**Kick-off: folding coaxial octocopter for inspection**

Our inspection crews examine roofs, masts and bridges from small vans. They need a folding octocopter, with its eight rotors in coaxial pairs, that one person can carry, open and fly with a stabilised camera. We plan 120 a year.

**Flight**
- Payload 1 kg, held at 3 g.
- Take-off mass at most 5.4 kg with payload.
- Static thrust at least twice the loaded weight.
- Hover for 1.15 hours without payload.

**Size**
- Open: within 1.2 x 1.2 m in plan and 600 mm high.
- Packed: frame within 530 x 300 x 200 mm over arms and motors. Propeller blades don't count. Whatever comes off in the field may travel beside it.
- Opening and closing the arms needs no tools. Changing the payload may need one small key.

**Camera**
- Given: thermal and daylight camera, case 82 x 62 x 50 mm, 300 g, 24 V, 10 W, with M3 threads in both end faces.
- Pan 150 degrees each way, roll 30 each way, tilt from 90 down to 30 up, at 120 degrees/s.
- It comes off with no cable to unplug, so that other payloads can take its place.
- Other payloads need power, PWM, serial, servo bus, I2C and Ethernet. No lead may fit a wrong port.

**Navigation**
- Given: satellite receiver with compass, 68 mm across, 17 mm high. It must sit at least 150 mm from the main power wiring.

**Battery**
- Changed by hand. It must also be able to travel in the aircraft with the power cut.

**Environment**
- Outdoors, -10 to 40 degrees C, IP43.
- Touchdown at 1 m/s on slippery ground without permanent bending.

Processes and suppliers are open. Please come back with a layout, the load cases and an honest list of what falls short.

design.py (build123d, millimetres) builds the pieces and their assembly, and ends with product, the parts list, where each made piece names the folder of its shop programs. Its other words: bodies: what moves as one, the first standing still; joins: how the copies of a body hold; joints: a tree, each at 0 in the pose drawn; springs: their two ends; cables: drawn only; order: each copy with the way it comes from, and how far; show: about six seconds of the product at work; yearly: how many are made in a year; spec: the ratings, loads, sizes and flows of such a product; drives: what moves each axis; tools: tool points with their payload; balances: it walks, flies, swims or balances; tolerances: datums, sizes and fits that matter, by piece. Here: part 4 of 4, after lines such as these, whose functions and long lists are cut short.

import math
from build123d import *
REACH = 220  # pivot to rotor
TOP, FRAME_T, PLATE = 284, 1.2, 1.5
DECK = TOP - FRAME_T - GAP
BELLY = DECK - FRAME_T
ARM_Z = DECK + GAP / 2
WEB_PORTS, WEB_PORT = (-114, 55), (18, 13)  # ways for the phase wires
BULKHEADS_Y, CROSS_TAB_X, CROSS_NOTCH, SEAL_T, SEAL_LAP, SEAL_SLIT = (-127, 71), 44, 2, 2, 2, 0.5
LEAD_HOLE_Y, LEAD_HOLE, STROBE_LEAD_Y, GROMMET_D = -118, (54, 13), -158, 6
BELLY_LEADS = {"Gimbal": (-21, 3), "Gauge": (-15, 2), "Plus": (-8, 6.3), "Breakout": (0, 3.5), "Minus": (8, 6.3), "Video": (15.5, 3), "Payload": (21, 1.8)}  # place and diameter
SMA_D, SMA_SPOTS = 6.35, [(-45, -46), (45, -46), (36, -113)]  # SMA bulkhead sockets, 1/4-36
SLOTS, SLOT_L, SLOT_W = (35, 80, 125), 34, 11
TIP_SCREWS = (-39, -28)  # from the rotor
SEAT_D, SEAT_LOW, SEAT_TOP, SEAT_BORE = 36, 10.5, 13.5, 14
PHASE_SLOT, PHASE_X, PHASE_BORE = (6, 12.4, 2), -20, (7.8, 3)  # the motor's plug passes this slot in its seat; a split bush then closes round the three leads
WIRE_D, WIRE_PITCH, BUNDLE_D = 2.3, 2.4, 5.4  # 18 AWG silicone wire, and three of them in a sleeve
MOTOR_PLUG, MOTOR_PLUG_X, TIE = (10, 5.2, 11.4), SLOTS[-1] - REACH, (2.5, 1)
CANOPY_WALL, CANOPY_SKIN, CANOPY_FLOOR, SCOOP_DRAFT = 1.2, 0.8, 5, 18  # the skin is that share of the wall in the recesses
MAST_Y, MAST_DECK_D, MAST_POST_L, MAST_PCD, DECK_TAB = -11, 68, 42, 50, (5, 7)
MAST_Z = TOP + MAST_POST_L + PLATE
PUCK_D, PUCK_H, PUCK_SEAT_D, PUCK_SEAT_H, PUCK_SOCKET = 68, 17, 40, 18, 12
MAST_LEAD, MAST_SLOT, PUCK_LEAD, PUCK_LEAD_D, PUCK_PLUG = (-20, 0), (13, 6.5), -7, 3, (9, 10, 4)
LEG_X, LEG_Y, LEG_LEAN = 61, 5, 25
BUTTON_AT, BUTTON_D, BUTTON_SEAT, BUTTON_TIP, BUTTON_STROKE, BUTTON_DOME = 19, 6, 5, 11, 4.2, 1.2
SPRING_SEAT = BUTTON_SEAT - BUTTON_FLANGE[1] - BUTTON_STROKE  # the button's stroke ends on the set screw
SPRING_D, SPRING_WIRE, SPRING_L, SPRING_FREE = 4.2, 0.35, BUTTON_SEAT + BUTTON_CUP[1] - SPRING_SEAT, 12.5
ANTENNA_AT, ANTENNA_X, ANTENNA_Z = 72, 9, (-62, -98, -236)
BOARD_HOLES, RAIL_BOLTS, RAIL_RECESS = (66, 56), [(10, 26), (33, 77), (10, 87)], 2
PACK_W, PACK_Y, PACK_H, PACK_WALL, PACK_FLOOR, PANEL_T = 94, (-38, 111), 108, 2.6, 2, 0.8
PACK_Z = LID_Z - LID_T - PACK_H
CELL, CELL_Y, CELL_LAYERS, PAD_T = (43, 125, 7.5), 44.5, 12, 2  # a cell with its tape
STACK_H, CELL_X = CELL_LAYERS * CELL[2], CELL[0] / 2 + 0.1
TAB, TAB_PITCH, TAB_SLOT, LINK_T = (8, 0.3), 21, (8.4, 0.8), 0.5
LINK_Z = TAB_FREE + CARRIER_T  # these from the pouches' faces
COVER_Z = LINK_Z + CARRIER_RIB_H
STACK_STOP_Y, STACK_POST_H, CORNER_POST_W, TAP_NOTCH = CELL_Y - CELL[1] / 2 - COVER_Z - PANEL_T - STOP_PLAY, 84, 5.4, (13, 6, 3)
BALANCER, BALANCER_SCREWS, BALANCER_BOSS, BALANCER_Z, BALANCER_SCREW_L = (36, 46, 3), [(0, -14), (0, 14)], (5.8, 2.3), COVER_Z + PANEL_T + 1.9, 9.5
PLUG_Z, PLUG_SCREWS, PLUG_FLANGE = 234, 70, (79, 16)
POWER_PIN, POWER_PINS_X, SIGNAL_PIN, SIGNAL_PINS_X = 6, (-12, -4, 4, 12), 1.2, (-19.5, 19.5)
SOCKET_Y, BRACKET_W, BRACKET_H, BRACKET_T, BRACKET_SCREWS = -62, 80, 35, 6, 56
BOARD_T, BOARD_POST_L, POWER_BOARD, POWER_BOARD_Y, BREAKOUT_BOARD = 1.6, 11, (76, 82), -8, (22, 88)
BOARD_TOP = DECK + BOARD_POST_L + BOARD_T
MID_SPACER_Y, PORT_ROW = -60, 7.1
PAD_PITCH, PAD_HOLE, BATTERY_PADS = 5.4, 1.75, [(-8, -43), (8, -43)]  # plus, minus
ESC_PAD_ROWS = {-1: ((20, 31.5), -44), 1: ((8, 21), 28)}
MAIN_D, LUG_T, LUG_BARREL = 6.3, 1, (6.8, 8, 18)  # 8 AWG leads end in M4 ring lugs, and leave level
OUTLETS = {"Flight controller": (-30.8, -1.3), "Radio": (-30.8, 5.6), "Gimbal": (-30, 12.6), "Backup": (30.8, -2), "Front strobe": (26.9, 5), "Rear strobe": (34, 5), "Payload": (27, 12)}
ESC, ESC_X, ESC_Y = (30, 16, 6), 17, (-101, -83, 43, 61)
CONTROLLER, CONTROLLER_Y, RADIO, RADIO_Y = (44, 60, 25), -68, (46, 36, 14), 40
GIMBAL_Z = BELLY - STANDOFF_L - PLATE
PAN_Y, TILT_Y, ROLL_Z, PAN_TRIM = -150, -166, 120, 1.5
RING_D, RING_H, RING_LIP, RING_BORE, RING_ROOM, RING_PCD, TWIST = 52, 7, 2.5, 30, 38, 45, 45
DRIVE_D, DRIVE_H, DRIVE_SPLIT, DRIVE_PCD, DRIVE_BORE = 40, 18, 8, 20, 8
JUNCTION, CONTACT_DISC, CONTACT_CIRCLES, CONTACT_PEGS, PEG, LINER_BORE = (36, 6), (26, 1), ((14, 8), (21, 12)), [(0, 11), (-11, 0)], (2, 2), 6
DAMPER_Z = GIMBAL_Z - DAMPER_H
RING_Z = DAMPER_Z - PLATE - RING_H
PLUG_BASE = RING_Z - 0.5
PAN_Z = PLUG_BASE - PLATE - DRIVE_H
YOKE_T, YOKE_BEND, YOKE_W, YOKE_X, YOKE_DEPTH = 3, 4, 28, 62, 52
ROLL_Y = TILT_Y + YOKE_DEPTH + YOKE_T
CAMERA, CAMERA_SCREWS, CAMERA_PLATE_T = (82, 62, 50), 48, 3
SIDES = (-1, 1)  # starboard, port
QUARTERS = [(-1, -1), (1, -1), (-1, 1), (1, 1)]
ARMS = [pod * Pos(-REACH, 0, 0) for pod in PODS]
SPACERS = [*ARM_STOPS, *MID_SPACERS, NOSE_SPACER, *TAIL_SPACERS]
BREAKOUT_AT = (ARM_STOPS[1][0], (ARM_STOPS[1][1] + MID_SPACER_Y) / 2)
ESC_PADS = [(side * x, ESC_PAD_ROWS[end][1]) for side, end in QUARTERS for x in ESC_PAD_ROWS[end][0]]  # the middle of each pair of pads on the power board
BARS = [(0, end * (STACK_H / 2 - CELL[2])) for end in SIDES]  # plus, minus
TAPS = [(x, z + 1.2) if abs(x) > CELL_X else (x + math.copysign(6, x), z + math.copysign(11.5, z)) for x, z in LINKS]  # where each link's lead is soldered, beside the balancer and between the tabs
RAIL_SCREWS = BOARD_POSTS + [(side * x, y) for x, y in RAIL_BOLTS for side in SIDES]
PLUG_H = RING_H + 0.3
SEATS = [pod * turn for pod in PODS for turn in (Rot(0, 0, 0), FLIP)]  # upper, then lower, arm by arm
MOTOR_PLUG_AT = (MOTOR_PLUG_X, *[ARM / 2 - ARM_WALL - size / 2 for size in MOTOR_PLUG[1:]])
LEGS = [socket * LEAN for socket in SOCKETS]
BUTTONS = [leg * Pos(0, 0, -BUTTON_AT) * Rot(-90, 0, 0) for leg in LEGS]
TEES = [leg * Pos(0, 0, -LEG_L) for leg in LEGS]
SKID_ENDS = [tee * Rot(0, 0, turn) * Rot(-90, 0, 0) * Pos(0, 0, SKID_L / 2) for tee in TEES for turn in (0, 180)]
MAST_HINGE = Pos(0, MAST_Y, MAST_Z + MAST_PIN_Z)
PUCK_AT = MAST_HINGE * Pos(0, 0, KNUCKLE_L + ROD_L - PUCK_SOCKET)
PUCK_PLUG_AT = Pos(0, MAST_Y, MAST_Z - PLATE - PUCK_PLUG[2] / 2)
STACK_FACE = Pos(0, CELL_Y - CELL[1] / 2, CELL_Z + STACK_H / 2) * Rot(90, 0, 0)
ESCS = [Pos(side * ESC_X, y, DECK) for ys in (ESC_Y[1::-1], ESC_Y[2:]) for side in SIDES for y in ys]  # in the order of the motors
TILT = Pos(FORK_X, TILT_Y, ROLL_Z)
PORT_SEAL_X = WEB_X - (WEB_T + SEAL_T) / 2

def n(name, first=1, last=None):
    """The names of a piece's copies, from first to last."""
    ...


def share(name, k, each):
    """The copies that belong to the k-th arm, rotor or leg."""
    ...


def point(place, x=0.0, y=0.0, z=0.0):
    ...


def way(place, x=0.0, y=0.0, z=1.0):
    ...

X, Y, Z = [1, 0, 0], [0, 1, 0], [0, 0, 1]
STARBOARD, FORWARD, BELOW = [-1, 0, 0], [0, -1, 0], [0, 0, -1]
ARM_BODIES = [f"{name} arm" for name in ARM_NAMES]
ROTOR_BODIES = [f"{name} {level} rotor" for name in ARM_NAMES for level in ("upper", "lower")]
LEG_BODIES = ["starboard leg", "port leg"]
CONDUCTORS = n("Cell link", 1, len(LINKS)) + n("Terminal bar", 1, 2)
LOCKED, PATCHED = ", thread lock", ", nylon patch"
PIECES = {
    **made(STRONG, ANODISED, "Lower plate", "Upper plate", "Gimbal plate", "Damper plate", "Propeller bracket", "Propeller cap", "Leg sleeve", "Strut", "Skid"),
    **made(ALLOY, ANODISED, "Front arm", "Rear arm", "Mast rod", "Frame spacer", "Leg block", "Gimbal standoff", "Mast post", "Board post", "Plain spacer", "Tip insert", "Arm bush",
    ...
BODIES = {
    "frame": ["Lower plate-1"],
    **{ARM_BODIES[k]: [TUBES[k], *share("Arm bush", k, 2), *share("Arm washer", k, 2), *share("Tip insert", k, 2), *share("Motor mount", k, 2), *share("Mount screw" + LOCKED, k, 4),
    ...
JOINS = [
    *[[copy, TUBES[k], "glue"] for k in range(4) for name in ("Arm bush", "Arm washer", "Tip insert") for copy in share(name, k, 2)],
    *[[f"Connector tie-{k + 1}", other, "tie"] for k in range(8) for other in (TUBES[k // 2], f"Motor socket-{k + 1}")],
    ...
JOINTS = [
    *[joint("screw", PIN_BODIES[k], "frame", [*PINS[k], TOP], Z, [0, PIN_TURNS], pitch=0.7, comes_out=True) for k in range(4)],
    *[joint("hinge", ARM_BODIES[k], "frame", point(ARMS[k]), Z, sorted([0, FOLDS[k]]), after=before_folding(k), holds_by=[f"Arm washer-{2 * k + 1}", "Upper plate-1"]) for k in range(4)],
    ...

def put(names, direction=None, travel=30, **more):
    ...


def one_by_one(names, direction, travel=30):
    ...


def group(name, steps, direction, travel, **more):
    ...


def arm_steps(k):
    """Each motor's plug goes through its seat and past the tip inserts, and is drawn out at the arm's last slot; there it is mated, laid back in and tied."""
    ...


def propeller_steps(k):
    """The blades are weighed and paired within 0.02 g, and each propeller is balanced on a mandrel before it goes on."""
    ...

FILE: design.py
def leg_steps(k):
    behind, down = way(BUTTONS[k], z=-1), way(LEGS[k], z=-1)
    steps = [put(n("Leg sleeve", k + 1)), *one_by_one([f"{name}-{k + 1}" for name in ("Leg button", "Button spring", "Spring screw" + LOCKED)], behind, 25), put(n("Strut", k + 1), down, 25),
             put(n("Tee", k + 1), down), put(n("Skid", k + 1), Y, 180), put([f"Strut pin-{k + 1}", f"Skid pin-{k + 1}", *share("Tee screw", k, 2)], way(TEES[k], 1, 0, 0), 25),
             *[put(n("Skid cap", end + 1), way(SKID_ENDS[end]), 25) for end in (2 * k, 2 * k + 1)],
             *group(f"{LEG_BODIES[k]} socket", [put(n("Leg socket", k + 1)), put(n("Socket pin", k + 1), behind, 25)], way(LEGS[k]), 30, aside={f"Leg button-{k + 1}": way(BUTTONS[k], z=-BUTTON_STROKE)})]
    return [*group(LEG_BODIES[k], steps, BELOW, 30), put(share("Socket screw" + LOCKED, k, 4), BELOW, 16), put(n("Antenna", k + 1), way(LEGS[k], -1, 0, 0), 20)]


FRAME_SCREW, GIMBAL_SCREW, PLATE_SCREW = "Frame screw" + LOCKED, "Gimbal screw" + LOCKED, "Plate screw" + LOCKED
PORT, AFT = X, Y
# The cables are laid as their parts go in, the phase wires before the motor mounts close on the arms
ORDER = [
    put(["Lower plate-1"]), put(n("Anchor nut", 1, 8), BELOW, 10), put(n("Anchor rivet", 1, 16), Z, 10), put(["Belly grommet-1", "Strobe grommet-1"], Z, 10),
    put(n("Frame spacer", 1, len(SPACERS)), Z), put(n(FRAME_SCREW, 1, 5), BELOW),
    put(["Battery rail-1"], BELOW), put(n("Board post", 1, 4) + n("Rail nut", 1, 2 * len(RAIL_BOLTS)), Z), put(n("Rail screw" + LOCKED, 1, len(RAIL_SCREWS)), BELOW),
    *group("socket", [put(["Socket bracket-1"]), put(["Battery socket-1"], AFT), put(n("Shoulder screw" + LOCKED, 1, 2), AFT)], BELOW, 40),
    put(n("Gimbal standoff", 1, 4), BELOW), put(n(FRAME_SCREW, 6, 11), Z),
    put(n("SMA socket", 1, 3), BELOW), put(n("SMA nut", 1, 3), Z),
    put(["Front strobe holder-1"], BELOW), put(["Rear strobe holder-1"], AFT), put(n("Fitting screw" + PATCHED, 3, 4), BELOW),
    put(["Strobe-1", "Strobe dome-1"], FORWARD), put(["Strobe-2", "Strobe dome-2"], AFT),
    put(n("Plain spacer", 4, 5), BELOW), put(["Breakout board-1"], BELOW, 45), put(n("Breakout screw" + LOCKED, 1, 2), BELOW),
    put(n("Leg block", 1, 2), Z), *[step for k in range(2) for step in leg_steps(k)],
    put(n("Front web", 1, 2) + n("Rear web", 1, 2), Z), put(n("Cross web", 1, 2), Z), put(n("Speed controller", 1, 8), Z), put(n("Port seal", 1, 4) + n("Belly seal"), Z),
    *group("power board", [put(["Power board-1"]), put(n("Ring lug", 1, 2), Z, 10), put(n("Lug screw", 1, 2), Z, 15), put(n("Lug washer", 1, 2), BELOW, 10), put(n("Lug nut", 1, 2), BELOW, 10)], Z, 30),
    put(n("Board screw" + LOCKED, 1, 4), Z),
    *group("upper deck", [put(["Upper plate-1"]), put(n("Mast post", 1, 4), Z), put(n(FRAME_SCREW, 24, 27), BELOW)], Z, 40),
    put(n(FRAME_SCREW, 12, 23), Z), *[step for k in range(4) for step in arm_steps(k)],
    put(["Controller pad-1", "Radio-1"], Z), put(["Flight controller-1"], Z),
    put(["Accessory platform-1"], Z, 40), put(n("Fitting screw" + PATCHED, 1, 2), Z, 45), put(["Canopy seal-1"], Z, 10),
    *group("canopy", [put(["Canopy-1"]), put(n("Plain spacer", 1, 3), BELOW), put(n("Pin grommet", 1, 4) + n("Mast gasket"), Z, 40)], Z, 60),
    put(n("Canopy screw" + PATCHED, 1, 3), Z, 40), put(n("Arm pin", 1, 4), Z, 50),
    # the mast comes whole, and its lead is plugged under the deck to the flight controller's, which reaches out through the canopy's opening
    *group("mast", [put(["Mast deck-1"]), put(["Mast base-1", "Mast grommet-1"], Z), put(n("Mast screw" + LOCKED, 5, 6), BELOW), put(["Mast knuckle-1"], Z), put(["Mast pin-1"], PORT, 20),
                    put(["Mast lock nut-1"], Z, 50), *one_by_one(["Mast rod-1", "Puck seat-1", "GNSS puck-1"], Z), put(["GNSS plug-1", "GNSS socket-1"], BELOW, 10)], Z, 30),
    put(n("Mast screw" + LOCKED, 1, 4), Z, 15),
    *group("gimbal mount", [put(["Damper plate-1"]), put(["Gimbal ring-1"], BELOW), put([*n("Damper", 1, 4), "Gimbal junction-1"], Z), put(n("Ring screw" + LOCKED, 1, 4), Z),
                            put(["Gimbal plate-1"], Z), put(n("Safety pin", 1, 4), Z), put(n("Safety pin retainer", 1, 4), BELOW, 10)], BELOW, 40),
    put(n(PLATE_SCREW, 1, 4), BELOW),
    {"group": "gimbal", "steps": [
        put(["Pan arm-1"]), put(["Pan dowel-1", "Yoke cable bush-1"], Z), put(["Roll dowel-1", "Yoke cable bush-2"], AFT), put(["Gimbal stator-1", "Gimbal rotor-1"], Z), put(n(GIMBAL_SCREW, 5, 8), BELOW),
        *one_by_one(["Pan stop-1", "Gimbal plug-1"], Z), put(n(GIMBAL_SCREW, 1, 4), Z), *one_by_one(["Plug cable bush-1", "Gimbal contact disc-1"], Z),
        *group("roll yoke", [put(["Roll arm-1"]), put(["Yoke cable bush-3"], AFT), put(["Yoke cable bush-4"], STARBOARD), put(["Gimbal stator-2", "Gimbal rotor-2"], AFT), put(n(GIMBAL_SCREW, 13, 16), FORWARD)], FORWARD, 60),
        put(n(GIMBAL_SCREW, 9, 12), AFT), put(["Gimbal controller-1"], AFT),
        *group("camera", [put(["Camera-1", "Lens ring-1", "Lens-1"]), put(["Gimbal sensor-1"], BELOW),
                          *group("tilt drive", [put(["Gimbal stator-3", "Gimbal rotor-3"]), put(["Camera plate-1"], PORT), put(["Camera cable bush-1", *n("Camera plate screw" + LOCKED, 1, 4)], PORT)], STARBOARD, 20),
                          put(n("Camera screw" + LOCKED, 1, 2), STARBOARD),
                          *group("trunnion", [put(["Trunnion-1"]), put(["Tilt dowel-1", "Tilt bearing outer ring-1", "Tilt bearing inner ring-1"], PORT)], PORT, 20),
                          put(n("Camera screw" + LOCKED, 3, 4), PORT), *group("housing", [put(["Bearing housing-1"]), put(["Bearing O-ring-1"], STARBOARD, 10)], PORT, 20)], FORWARD, 80),
        put(n(GIMBAL_SCREW, 17, 20), STARBOARD), put(n(GIMBAL_SCREW, 21, 24), PORT),
        *[put(names, outward) for k, outward in enumerate((STARBOARD, PORT)) for names in (n("Yoke cover", k + 1), share("Cover screw" + LOCKED, k, 2))]]},
    put(["@gimbal"], BELOW, 15, turn={"at": [0, PAN_Y, RING_Z], "axis": Z, "angle": TWIST}), put(n("Ring lock screw" + PATCHED), PORT, 15),
    *[step for k in range(8) for step in propeller_steps(k)],
    *group("battery", [
        put(["Battery cage-1"]), put(n("Cage insert", 1, 8), Z), put(n("Cage insert", 9, 10), FORWARD), put(n("Side panel", 1, 2), Z, 110), put(["End panel-2"], AFT), put(["End pad-1"], Z, 110),
        # the stack is taped, welded, wired and tested on the bench; the balancer follows through the cage's front window
        *group("stack", [put(["Floor pad-1"]), *one_by_one(n("Cell", 1, 2 * CELL_LAYERS), Z, 15), put(["Tab carrier-1"], FORWARD, 10), put(CONDUCTORS, FORWARD, 10), put(["Link cover-1"], FORWARD, 10)],
               Z, 110),
        put(["Balancer-1"], FORWARD, 20), put(n("Balancer screw", 1, 2), FORWARD, 20), put(["End panel-1"], FORWARD),
        put(n("Cell pad", 1, 2), Z), put(["Battery plug-1"], FORWARD), put(n("Plug screw" + LOCKED, 1, 2), FORWARD),
        *group("lid", [put(["Battery lid-1"]), put(["Plunger insert-1"], Z)], Z, 30), put(n("Lid screw" + LOCKED, 1, 8), Z)], AFT, 160),
    put(["Plunger body-1", "Plunger pin-1"], BELOW),
]


def cable(diameter, finish, *stops):
    """A cable through points, each (body, x, y, z); it passes each one midway between the direction from the point before and the direction to the point after."""
    spots = [Vector(*stop[1:]) for stop in stops]
    ways = [((spots[k] - spots[max(k - 1, 0)]).normalized() if k else Vector()) + ((spots[k + 1] - spots[k]).normalized() if k + 1 < len(spots) else Vector()) for k in range(len(spots))]
    return {"d": diameter, "finish": finish, "through": [[stop[0], [round(v, 2) for v in spot], [round(v, 3) for v in heading.normalized()]] for stop, spot, heading in zip(stops, spots, ways)]}


def on_frame(*spots):
    return [("frame", *spot) for spot in spots]

def phase_wires(k):
    """Three phase wires in one sleeve: out through the side web, along the plates' edge, in at the arm's first slot, and along the tube to the motor's connector."""
    (side, end), level, body, start = QUARTERS[k // 2], -1 if k % 2 else 1, ARM_BODIES[k // 2], ESCS[k].position
    flank, rise, port = -side * end, level * BUNDLE_D / 2, WEB_PORTS[end > 0]
    z = ARM_Z + rise
    inside = [(32, start.Y, DECK + 3.5), (39, (start.Y + port) / 2 if end > 0 else start.Y - 6, z - 1.5), (46, port - end * 2, z), (PORT_SEAL_X, port, z), (60, port + end, z)]
    outside = [(71, -124, z), (83, -141, z)] if end < 0 else [(73, 69, z), (93, 98, z)]
    (x, y, lift), length = MOTOR_PLUG_AT, MOTOR_PLUG[0]
    along = [(8, 19 * flank, rise), (SLOTS[0], 9.5 * flank, rise), (60, 2 * flank, rise), (SLOTS[1], 0, rise), (REACH + x - length - 14, 4.5 * level, rise), (REACH + x - length, 5.5 * level, lift * level)]
    return cable(BUNDLE_D, "black rubber", *on_frame(*[(side * x, y, h) for x, y, h in inside + outside]), *[(body, *point(ARMS[k // 2], *spot)) for spot in along])


def motor_leads(k):
    """From the connector, in a wave of slack, past the tip inserts, and side by side up through the motor's seat."""
    x, y, lift = MOTOR_PLUG_AT
    return [cable(WIRE_D, "black rubber", *[(ARM_BODIES[k // 2], *point(SEATS[k], *spot)) for spot in (
        (x + MOTOR_PLUG[0], y, lift + lane), (x + 22, y, lane - 4), (x + 34, y, lane + 4), (x + 46, y, lane - 4), (TIP_SCREWS[0], y, lane - 1), (TIP_SCREWS[1] - 3, 5.5, lane - 1),
        (PHASE_X - 2.5, 3 + lane / 2, 3.5 + lane / 2), (PHASE_X, lane, SEAT_LOW), (PHASE_X, lane, SEAT_TOP + 1), (PHASE_X + 1, lane, SEAT_TOP + 6.5))]) for lane in (-WIRE_PITCH, 0, WIRE_PITCH)]


PORTS_IN, PORTS_OUT, PORTS_Y, PORTS_Z = BREAKOUT_AT[0] - PORT_ROW, BREAKOUT_AT[0] + PORT_ROW, (-78.6, -67.4), BELLY - CANOPY_FLOOR - BOARD_T - 4  # the breakout board's serial and power sockets
LOOM_FORK, TAILS_Y = (36, -100, BELLY - 17), (-103.5, -91.7)  # the I2C lead, with a plug of four pins, and the Ethernet lead, with one of five, leave the loom at its fork
JUNCTION_Z = DAMPER_Z + JUNCTION[1]


def in_belly(name):
    """Where a lead passes the belly's seal, from above to below."""
    return [(BELLY_LEADS[name][0], LEAD_HOLE_Y, z) for z in (DECK + 2, BELLY - 2)]


def in_notch(k, heading):
    """Where a strobe's lead passes a cross web."""
    return [(0, BULKHEADS_Y[k] + heading * side * 2, TOP - FRAME_T - CROSS_NOTCH / 2) for side in SIDES]


def to_junction(x, y):
    """Down through the gimbal plate's window, to a socket on top of the junction."""
    return [(x, PAN_Y + y + 3, GIMBAL_Z + 3), (x, PAN_Y + y, JUNCTION_Z)]


def supply_wires(k):
    (x, y), esc, (side, end) = ESC_PADS[k], ESCS[k].position, QUARTERS[k // 2]
    far = side * ESC_PAD_ROWS[1][0][k % 2]
    return [cable(WIRE_D, colour, *on_frame((x + shift, y, DECK + BOARD_POST_L), (x + shift, y + 4 * end, DECK + 8.5), (far + shift, esc.Y - 7 * end, DECK + 8.5), (far + shift, esc.Y - 2 * end, DECK + ESC[2])))
            for shift, colour in ((-PAD_PITCH / 2, "red rubber"), (PAD_PITCH / 2, "black rubber"))]


def from_outlet(name, diameter, finish, *spots):
    """Each of the power board's sockets stands under a window, and its lead leaves straight up."""
    return cable(diameter, finish, *on_frame((*OUTLETS[name], BOARD_TOP + 4), (*OUTLETS[name], TOP + 1), *spots))


# Supply rails
#   22.2 V (25.8 V full), 24 Ah; 25 A in hover, 33 A with the full payload. Full thrust, 130 N at 4,600 rpm, lasts seconds and takes 108 A; the speed controllers' limits add up to 120 A. The 6S4P pack feeds through
#   the 125 A fuse and the shunt on its balancer, its plug and the socket (150 A a pole), which is the only switch, and two 8 AWG silicone leads bolted to the power board
#   5 V, 3 A, loaded with 1.9 A: the power board's first converter, for flight controller and GNSS puck and, behind a fuse, the radio
#   5 V, 3 A, loaded with 1.4 A: its second converter, for the flight controller's backup input (0.9 A more if the first fails) and, behind a fuse each, the strobes and the breakout board
# Loads
#   eight rotor motors, 15 A each from the pack and 19 A in the phases at most: one speed controller each, fed by two 18 AWG leads from under the power board; three 18 AWG phase wires
#   in a sleeve through the arm, to a connector behind the motor; throttle leads from the flight controller
#   three gimbal motors with their encoders, the inertial sensor and the camera: the gimbal controller, fed through the hollow shafts from the twist lock's contacts, which part with the
#   battery out. Their junction box takes 22.2 V, 1 A behind a fuse on the power board, serial commands and 5 V from the breakout board, and sends its video to the radio by an HDMI lead
#   GNSS and compass: a lead down the mast and, by a connector under the deck, to the flight controller, which hands the antenna's signal on to the payload's SMA socket
#   the pack's current, charge, cell voltages and temperature: its fuel gauge, by the connector's signal pins and an SMBus lead to the flight controller. The balancer has a lead from
#   both terminal bars and from each of the five junctions of both strings
#   strobes: a pair of leads each from the power board. Antennas: coaxial leads from the radio by the SMA sockets
#   there are no brakes and no stop button: the motors are disarmed from the ground controller, and pulling the battery cuts all power
MAIN_Z, PLUG_BACK = BOARD_TOP + LUG_BARREL[0] / 2 + 0.2, PACK_Y[0] + 5
LINK_FACE, BALANCER_FACE, (PLUS_X, _), (MINUS_X, _) = LINK_Z + LINK_T, BALANCER_Z + BALANCER[2], *BATTERY_PADS


def on_stack(*spots):
    return [("battery", *point(STACK_FACE, *spot)) for spot in spots]


def tap_lead(x, z):
    """From a link, through the cover, to the balancer; an outer link's lead crosses the cage's post in its notch."""
    side, lane, notch = math.copysign(1, x), round(z / STACK_H * 3) * 1.5, CELL_Y - CELL[1] / 2 - PACK_Y[0] - TAP_NOTCH[2] / 2
    if abs(x) < CELL_X:
        rest = [(x, z, BALANCER_FACE), (x - side, z - math.copysign(3, z), BALANCER_FACE + 2.5), (x - 2 * side, z - math.copysign(7, z), BALANCER_FACE)]
    else:
        row = TAP_NOTCH[0] + lane
        rest = [(x, z, COVER_Z + 2.5), (x - side * (2 + lane), (z + row) / 2, BALANCER_FACE), *[(side * u, row, notch) for u in (CELL_X + 3.5, CELL_X - 3.5)], (side * 13, row, BALANCER_FACE)]
    return cable(1.2, "white rubber", *on_stack((x, z, LINK_FACE), *rest))


CABLES = [
    *[phase_wires(k) for k in range(8)],
    *[wire for k in range(8) for wire in motor_leads(k) + supply_wires(k)],
    *[cable(MAIN_D, colour, *on_frame((x, SOCKET_Y - 9, PLUG_Z), (x, -96, PLUG_Z), (x, -112, PLUG_Z + 7), (x, LEAD_HOLE_Y, BELLY), (x, -112, MAIN_Z - 5), (x, -96, MAIN_Z - 0.5), (x, -85, MAIN_Z),
                                      (x, y - LUG_BARREL[2], MAIN_Z))) for (x, y), colour in zip(BATTERY_PADS, ("red rubber", "black rubber"))],
    # flat sleeved copper braids of 16 mm2 in the pack: plus through the fuse, minus straight to the plug; then the balancer's leads from minus and from each link, and its signal lead
    cable(2, "red rubber", *on_stack((*BARS[0], LINK_FACE), (-1, BARS[0][1] + 1, COVER_Z + 3), (-5, -28, BALANCER_FACE + 2), (PLUS_X, -19, BALANCER_FACE))),
    cable(2, "red rubber", *on_stack((PLUS_X, 19, BALANCER_FACE), (PLUS_X, 25, BALANCER_FACE + 1.5), (PLUS_X, 35, BALANCER_FACE - 2)), ("battery", PLUS_X, PLUG_BACK, PLUG_Z)),
    cable(2, "black rubber", *on_stack((3, BARS[1][1], LINK_FACE), (4, BARS[1][1] + 1, COVER_Z + 3)), ("battery", MINUS_X, PLUG_BACK, PLUG_Z)),
    cable(1.2, "black rubber", *on_stack((-2, BARS[1][1], LINK_FACE), (-2, BARS[1][1] - 1, COVER_Z + 3), (1, 27, BALANCER_FACE + 2), (4, 20, BALANCER_FACE))),
    *[tap_lead(*spot) for spot in TAPS],
    cable(2, "white rubber", *on_stack((-12, 20, BALANCER_FACE), (-13, 27, BALANCER_FACE + 1.5), (-16, 36, BALANCER_FACE - 2)), ("battery", SIGNAL_PINS_X[0], PLUG_BACK, PLUG_Z)),
    cable(2, "white rubber", *on_frame((SIGNAL_PINS_X[0], SOCKET_Y - 9, PLUG_Z), (-20, -97, PLUG_Z + 2), (-16, -113, PLUG_Z + 10), *in_belly("Gauge")[::-1], (-15, -116, ARM_Z + 3), (-14, -109, TOP + 2),
                                       (-13, CONTROLLER_Y - 30, TOP + 7))),
    *[cable(1.2, "white rubber", *on_frame((side * 23, CONTROLLER_Y + 8 * end, TOP + 6), (side * 30, CONTROLLER_Y + 8 * end, TOP), (side * 30, y, DECK + 14), (side * 29, esc.position.Y, DECK + 10),
                                           (side * 26, esc.position.Y, DECK + ESC[2]))) for k, esc in enumerate(ESCS) for (side, end), y in [(QUARTERS[k // 2], -76 if k < 4 else -48)] if k < 4],
    *[cable(1.2, "white rubber", *on_frame((side * 13, CONTROLLER_Y + 28, TOP + 8), (side * 14, CONTROLLER_Y + 33, TOP + 8), (side * 26, -28, TOP + 8), (side * 30, 0, TOP + 4), (side * 32, 32, TOP + 2), (side * 32, esc.position.Y - 4, DECK + 15),
                                           (side * 28, esc.position.Y, DECK + ESC[2]))) for k, esc in enumerate(ESCS) for side, _ in [QUARTERS[k // 2]] if k >= 4],
    from_outlet("Flight controller", 3, "black rubber", (-24, -11, TOP + 9), (-8, -23, TOP + 9), (0, CONTROLLER_Y + 28, TOP + 8)),
    from_outlet("Backup", 3, "black rubber", (24, -11, TOP + 12), (8, -23, TOP + 13), (4, CONTROLLER_Y + 28, TOP + 9)),
    from_outlet("Radio", 2.5, "black rubber", (-24, 12, TOP + 8), (-14, 16, TOP + 8), (-10, RADIO_Y - RADIO[1] / 2, TOP + 7)),
    cable(2.5, "white rubber", *on_frame((8, RADIO_Y - RADIO[1] / 2, TOP + 7), (8, 0, TOP + 9), (8, CONTROLLER_Y + 30, TOP + 8))),
    cable(PUCK_LEAD_D, "black rubber", *[("mast", *spot) for spot in (point(PUCK_AT, PUCK_LEAD, 0, PUCK_SEAT_H), point(PUCK_AT, PUCK_LEAD, 0, 5), point(PUCK_AT, -5.8, 0, -10), point(PUCK_AT, -5.3, 0, -30), point(MAST_HINGE, -5.3, 0, 70), point(MAST_HINGE, -7, 0, 50))],
          *on_frame((-17, MAST_Y, MAST_Z + 28), (MAST_LEAD[0], MAST_Y, MAST_Z), *[point(PUCK_PLUG_AT, *spot) for spot in ((-18, 2, -12), (-10, 10, -20), (-2, 22, -16), (0, 24, -7), (0, 17, 0), (0, PUCK_PLUG[0], 0))])),
    # the flight controller's half lies in a loop, long enough to lift the mast clear and unplug it
    cable(PUCK_LEAD_D, "black rubber", *on_frame(*[point(PUCK_PLUG_AT, *spot) for spot in ((0, -PUCK_PLUG[0], 0), (0, -18, -3), (4, -21, -12), (10, -8, -19), (9, 8, -23), (-2, 10, -27), (-9, -4, -25))],
                                                 (-7, MAST_Y - 16, TOP + 13), (-5, CONTROLLER_Y + 30, TOP + 8))),
    cable(3.5, "black rubber", *on_frame((13, CONTROLLER_Y - 30, TOP + 7), (11, -109, TOP + 3), (2, -118, ARM_Z + 6), *in_belly("Breakout"), (5, -123, BELLY - 13), (20, -116, BELLY - 17),
                                        LOOM_FORK,
                                        (PORTS_IN, -92, PORTS_Z - 2), (PORTS_IN, PORTS_Y[0], PORTS_Z))),
    from_outlet("Payload", 1.8, "red rubber", (32, 2, TOP + 9), (35, -30, TOP + 8), (35, -70, TOP + 1), (33, -95, ARM_Z + 3), (24, -113, ARM_Z), *in_belly("Payload"), (26, -110, BELLY - 18),
                (34, -95, BELLY - 21), (PORTS_IN, -80, PORTS_Z - 6), (PORTS_IN, PORTS_Y[1], PORTS_Z)),
    cable(2.5, "black rubber", *on_frame(LOOM_FORK, (PORTS_IN - 1, -106, PORTS_Z - 3), (PORTS_IN, -114, PORTS_Z - 1), (PORTS_IN, -127, PORTS_Z))),
    *[cable(1.5, "black rubber", *on_frame(LOOM_FORK, (PORTS_IN - 3, y + (LOOM_FORK[1] - y) / 3, PORTS_Z - 5), (PORTS_IN, y, PORTS_Z))) for y in TAILS_Y],
    *[cable(1.8, "black rubber", *on_frame((PORTS_OUT, y, PORTS_Z), (PORTS_OUT - 1, y - 2, PORTS_Z - 8), (48, -92 + shift, GIMBAL_Z + 10), (28 + shift, -112, GIMBAL_Z + 8), (20 + shift, -138, GIMBAL_Z + 8),
                                           *to_junction(12 + shift, -6))) for y, shift in zip(PORTS_Y, (-1.5, 1.5))],
    cable(3, "black rubber", *on_frame((RADIO[0] / 2, RADIO_Y + 6, TOP + 7), (34, RADIO_Y + 2, TOP + 1), (42, 18, ARM_Z + 7), (42, -30, ARM_Z + 7), (36, -95, ARM_Z + 7), (19, -114, ARM_Z + 2), *in_belly("Video"),
                                      (14, -130, 243), *to_junction(11, 5))),
    from_outlet("Front strobe", 1.6, "red rubber", (27, -6, TOP + 10), (26, -60, TOP + 12), (25, -100, TOP + 10), (10, -110, TOP + 8), (1, -117, TOP), *in_notch(0, -1), (0, -150, ARM_Z + 2), (0, STROBE_LEAD_Y, BELLY),
                (0, -166, BELLY - 7), (0, -182, BELLY - 7)),
    from_outlet("Rear strobe", 1.6, "red rubber", (33, 16, TOP + 8), (33, 40, TOP + 1), (22, 54, ARM_Z + 6), (4, 62, ARM_Z + 8), *in_notch(1, 1), (6, 98, ARM_Z + 4), (7, 125, ARM_Z), (1, 141, ARM_Z - 2), (0, 146, ARM_Z - 2)),
    *[cable(1.8, "#c8a080 rubber", *on_frame((math.copysign(RADIO[0] / 2, x), RADIO_Y - 8, TOP + 7), (math.copysign(36, x), 20, TOP + 7), (math.copysign(41, x), -18, TOP + 4),
                                             (math.copysign(42, x), -30, TOP), (x, -38, ARM_Z + 4), (x, y + 2, DECK + 9), (x, y, DECK + 4))) for x, y in SMA_SPOTS[:2]],
    cable(1.8, "#c8a080 rubber", *on_frame((CONTROLLER[0] / 2, CONTROLLER_Y - 24, TOP + 7), (33, -100, TOP + 4), (SMA_SPOTS[2][0], -110, TOP - 4), (*SMA_SPOTS[2], DECK + 4))),
    *[cable(2.5, "#c8a080 rubber", *on_frame((x, y, BELLY - 11), (x + 5 * side, y, BELLY - 24), (x + 20 * side, y + 8, BELLY - 42)),
            (LEG_BODIES[k], side * (LEG_X + ANTENNA_X), LEG_Y - 18, BELLY - 66), (LEG_BODIES[k], side * (LEG_X + ANTENNA_X), LEG_Y - 5, BELLY - 74))
      for k, (side, (x, y)) in enumerate(zip(SIDES, SMA_SPOTS))],
    from_outlet("Gimbal", 3, "black rubber", (-34, 2, TOP + 11), (-36, -30, TOP + 9), (-36, -70, TOP + 1), (-34, -95, ARM_Z + 3), (-24, -113, ARM_Z), *in_belly("Gimbal"), (-16, -131, 242),
                *to_junction(-11, 0)),
    cable(3, "black rubber", *on_frame((0, PAN_Y, PLUG_BASE + PLUG_H), (0, PAN_Y, PAN_Z + DRIVE_H)),
          ("pan", 0, PAN_Y, PAN_Z - 2), ("pan", 2, PAN_Y + 9, PAN_Z - 7.5), ("pan", 12, PAN_Y + 30, PAN_Z - 6), ("pan", 18, ROLL_Y + 8, PAN_Z - 12), ("pan", 19, ROLL_Y + DRIVE_H, ROLL_Z + 34), ("pan", YOKE_W / 2, ROLL_Y + DRIVE_H + 8, ROLL_Z + 30)),
    cable(2.5, "black rubber", ("pan", 0, ROLL_Y + DRIVE_H + 8, ROLL_Z + 15), ("pan", 0, ROLL_Y + DRIVE_H + 8, ROLL_Z + 5), ("pan", 0, ROLL_Y + DRIVE_H, ROLL_Z), ("roll", 0, ROLL_Y - 2, ROLL_Z),
          *[("roll", *point(TILT, *spot)) for spot in ((-11, 49, 1), (-35, 49.5, 10), (-56, 47, 16.5), (-66.5, 42, 14), (-67, 33, 3), (-67.5, 20, 0), (-68.5, 6, 0), (-63, 0, 0))],
          ("tilt", *point(TILT, -CAMERA[0] / 2))),
    # the controller's leads to the pan, roll and tilt motors, and to the inertial sensor
    cable(1.5, "black rubber", ("pan", -YOKE_W / 2, ROLL_Y + DRIVE_H + 8, ROLL_Z + 36), ("pan", -18, ROLL_Y + DRIVE_H, ROLL_Z + 39), ("pan", -16, ROLL_Y + 8, PAN_Z - 12), ("pan", -10, PAN_Y + 28, PAN_Z - 5.5),
          ("pan", -2.5, PAN_Y + 7, PAN_Z - 6.5),
          ("pan", -2.2, PAN_Y, PAN_Z - 2), ("frame", -2.4, PAN_Y, PAN_Z + DRIVE_SPLIT), ("frame", -DRIVE_BORE / 2, PAN_Y, PAN_Z + DRIVE_H - 4)),
    cable(1.5, "black rubber", *[("pan", x, ROLL_Y + DRIVE_H + y, ROLL_Z + z) for x, y, z in ((-YOKE_W / 2, 8, 28), (-19, 3, 24), (-18, -3, 17), (-14, -4, 14))]),
    cable(1.5, "black rubber", *[("roll", *point(TILT, *spot)) for spot in ((-68.5, 6, 2), (-66, 0.5, 2), (-62, 0, 2), (-57, 0, DRIVE_BORE / 2))]),
    cable(1.5, "white rubber", *[("tilt", *point(TILT, x - CAMERA[0] / 2, 0, -z)) for x, z in ((-10, 2), (-4, 2.5), (-1.5, 7), (-1.5, 26), (1.5, 31), (8, 31))]),
]

product = {
    "name": "Folding coaxial octocopter inspection drone",
    "yearly": 120,
    "balances": True,
    "pieces": PIECES,
    "bodies": BODIES,
    "joins": JOINS,
    "joints": JOINTS,
    "springs": [{"copy": f"Button spring-{k + 1}", "from": [LEG_BODIES[k], point(BUTTONS[k], z=SPRING_SEAT)], "to": [f"{LEG_BODIES[k]} button", point(BUTTONS[k], z=SPRING_SEAT + SPRING_L)]}
                for k in range(2)],
    "drives": [
        *[{"joint": ROTOR_BODIES[k], "by": [f"Motor stator-{k + 1}", f"Motor rotor-{k + 1}"], "rated": 0.3, "peak": 0.55, "speed": 30000} for k in range(8)],
        *[{"joint": name, "by": [f"Gimbal stator-{k}", f"Gimbal rotor-{k}"], "rated": 0.12, "peak": 0.25, "speed": 120} for k, name in enumerate(("pan", "roll", "tilt"), 1)],
    ],
    "tools": [{"on": "Gimbal plate-1", "at": [0, PAN_Y, GIMBAL_Z], "payload_kg": 1}],  # the gimbal and camera are such a payload, and come off for another
    "cables": CABLES,
    # the wing screws' holes are reamed through both plates and the arms' bushes at once, with the arms open
    "tolerances": {"together": [["Lower plate", "Upper plate"], ["Lower plate", "Arm bush"], ["Upper plate", "Arm bush"]]},
    "order": ORDER,
    "show": [
        {"move": {**{rotor: 720 for rotor in ROTOR_BODIES}, "tilt": -60}, "seconds": 1.5, "steady": True},
        {"move": {**{rotor: 1800 for rotor in ROTOR_BODIES}, "pan": 80, "roll": 15}, "seconds": 1.5, "steady": True},
        {"move": {**{rotor: 2880 for rotor in ROTOR_BODIES}, "pan": -80, "roll": -15, "tilt": 10}, "seconds": 2, "steady": True},
        {"move": {**{rotor: 3600 for rotor in ROTOR_BODIES}, "pan": 0, "roll": 0, "tilt": 0}, "seconds": 1, "steady": True},
    ],
    "spec": {"grams": 5200, "volts": 22.2, "watts": 460, "run_hours": 1.15, "ip": 43, "use": "aircraft, outdoor", "celsius": [-10, 40],
             # the payload and the battery at 3 g
             "loads": [{"on": "Gimbal plate-1", "newtons": 30, "way": BELOW, "at": [0, PAN_Y, GIMBAL_Z]}, {"on": "Battery cage-1", "newtons": 65, "way": BELOW, "at": [0, CELL_Y, PACK_Z]}]},
}
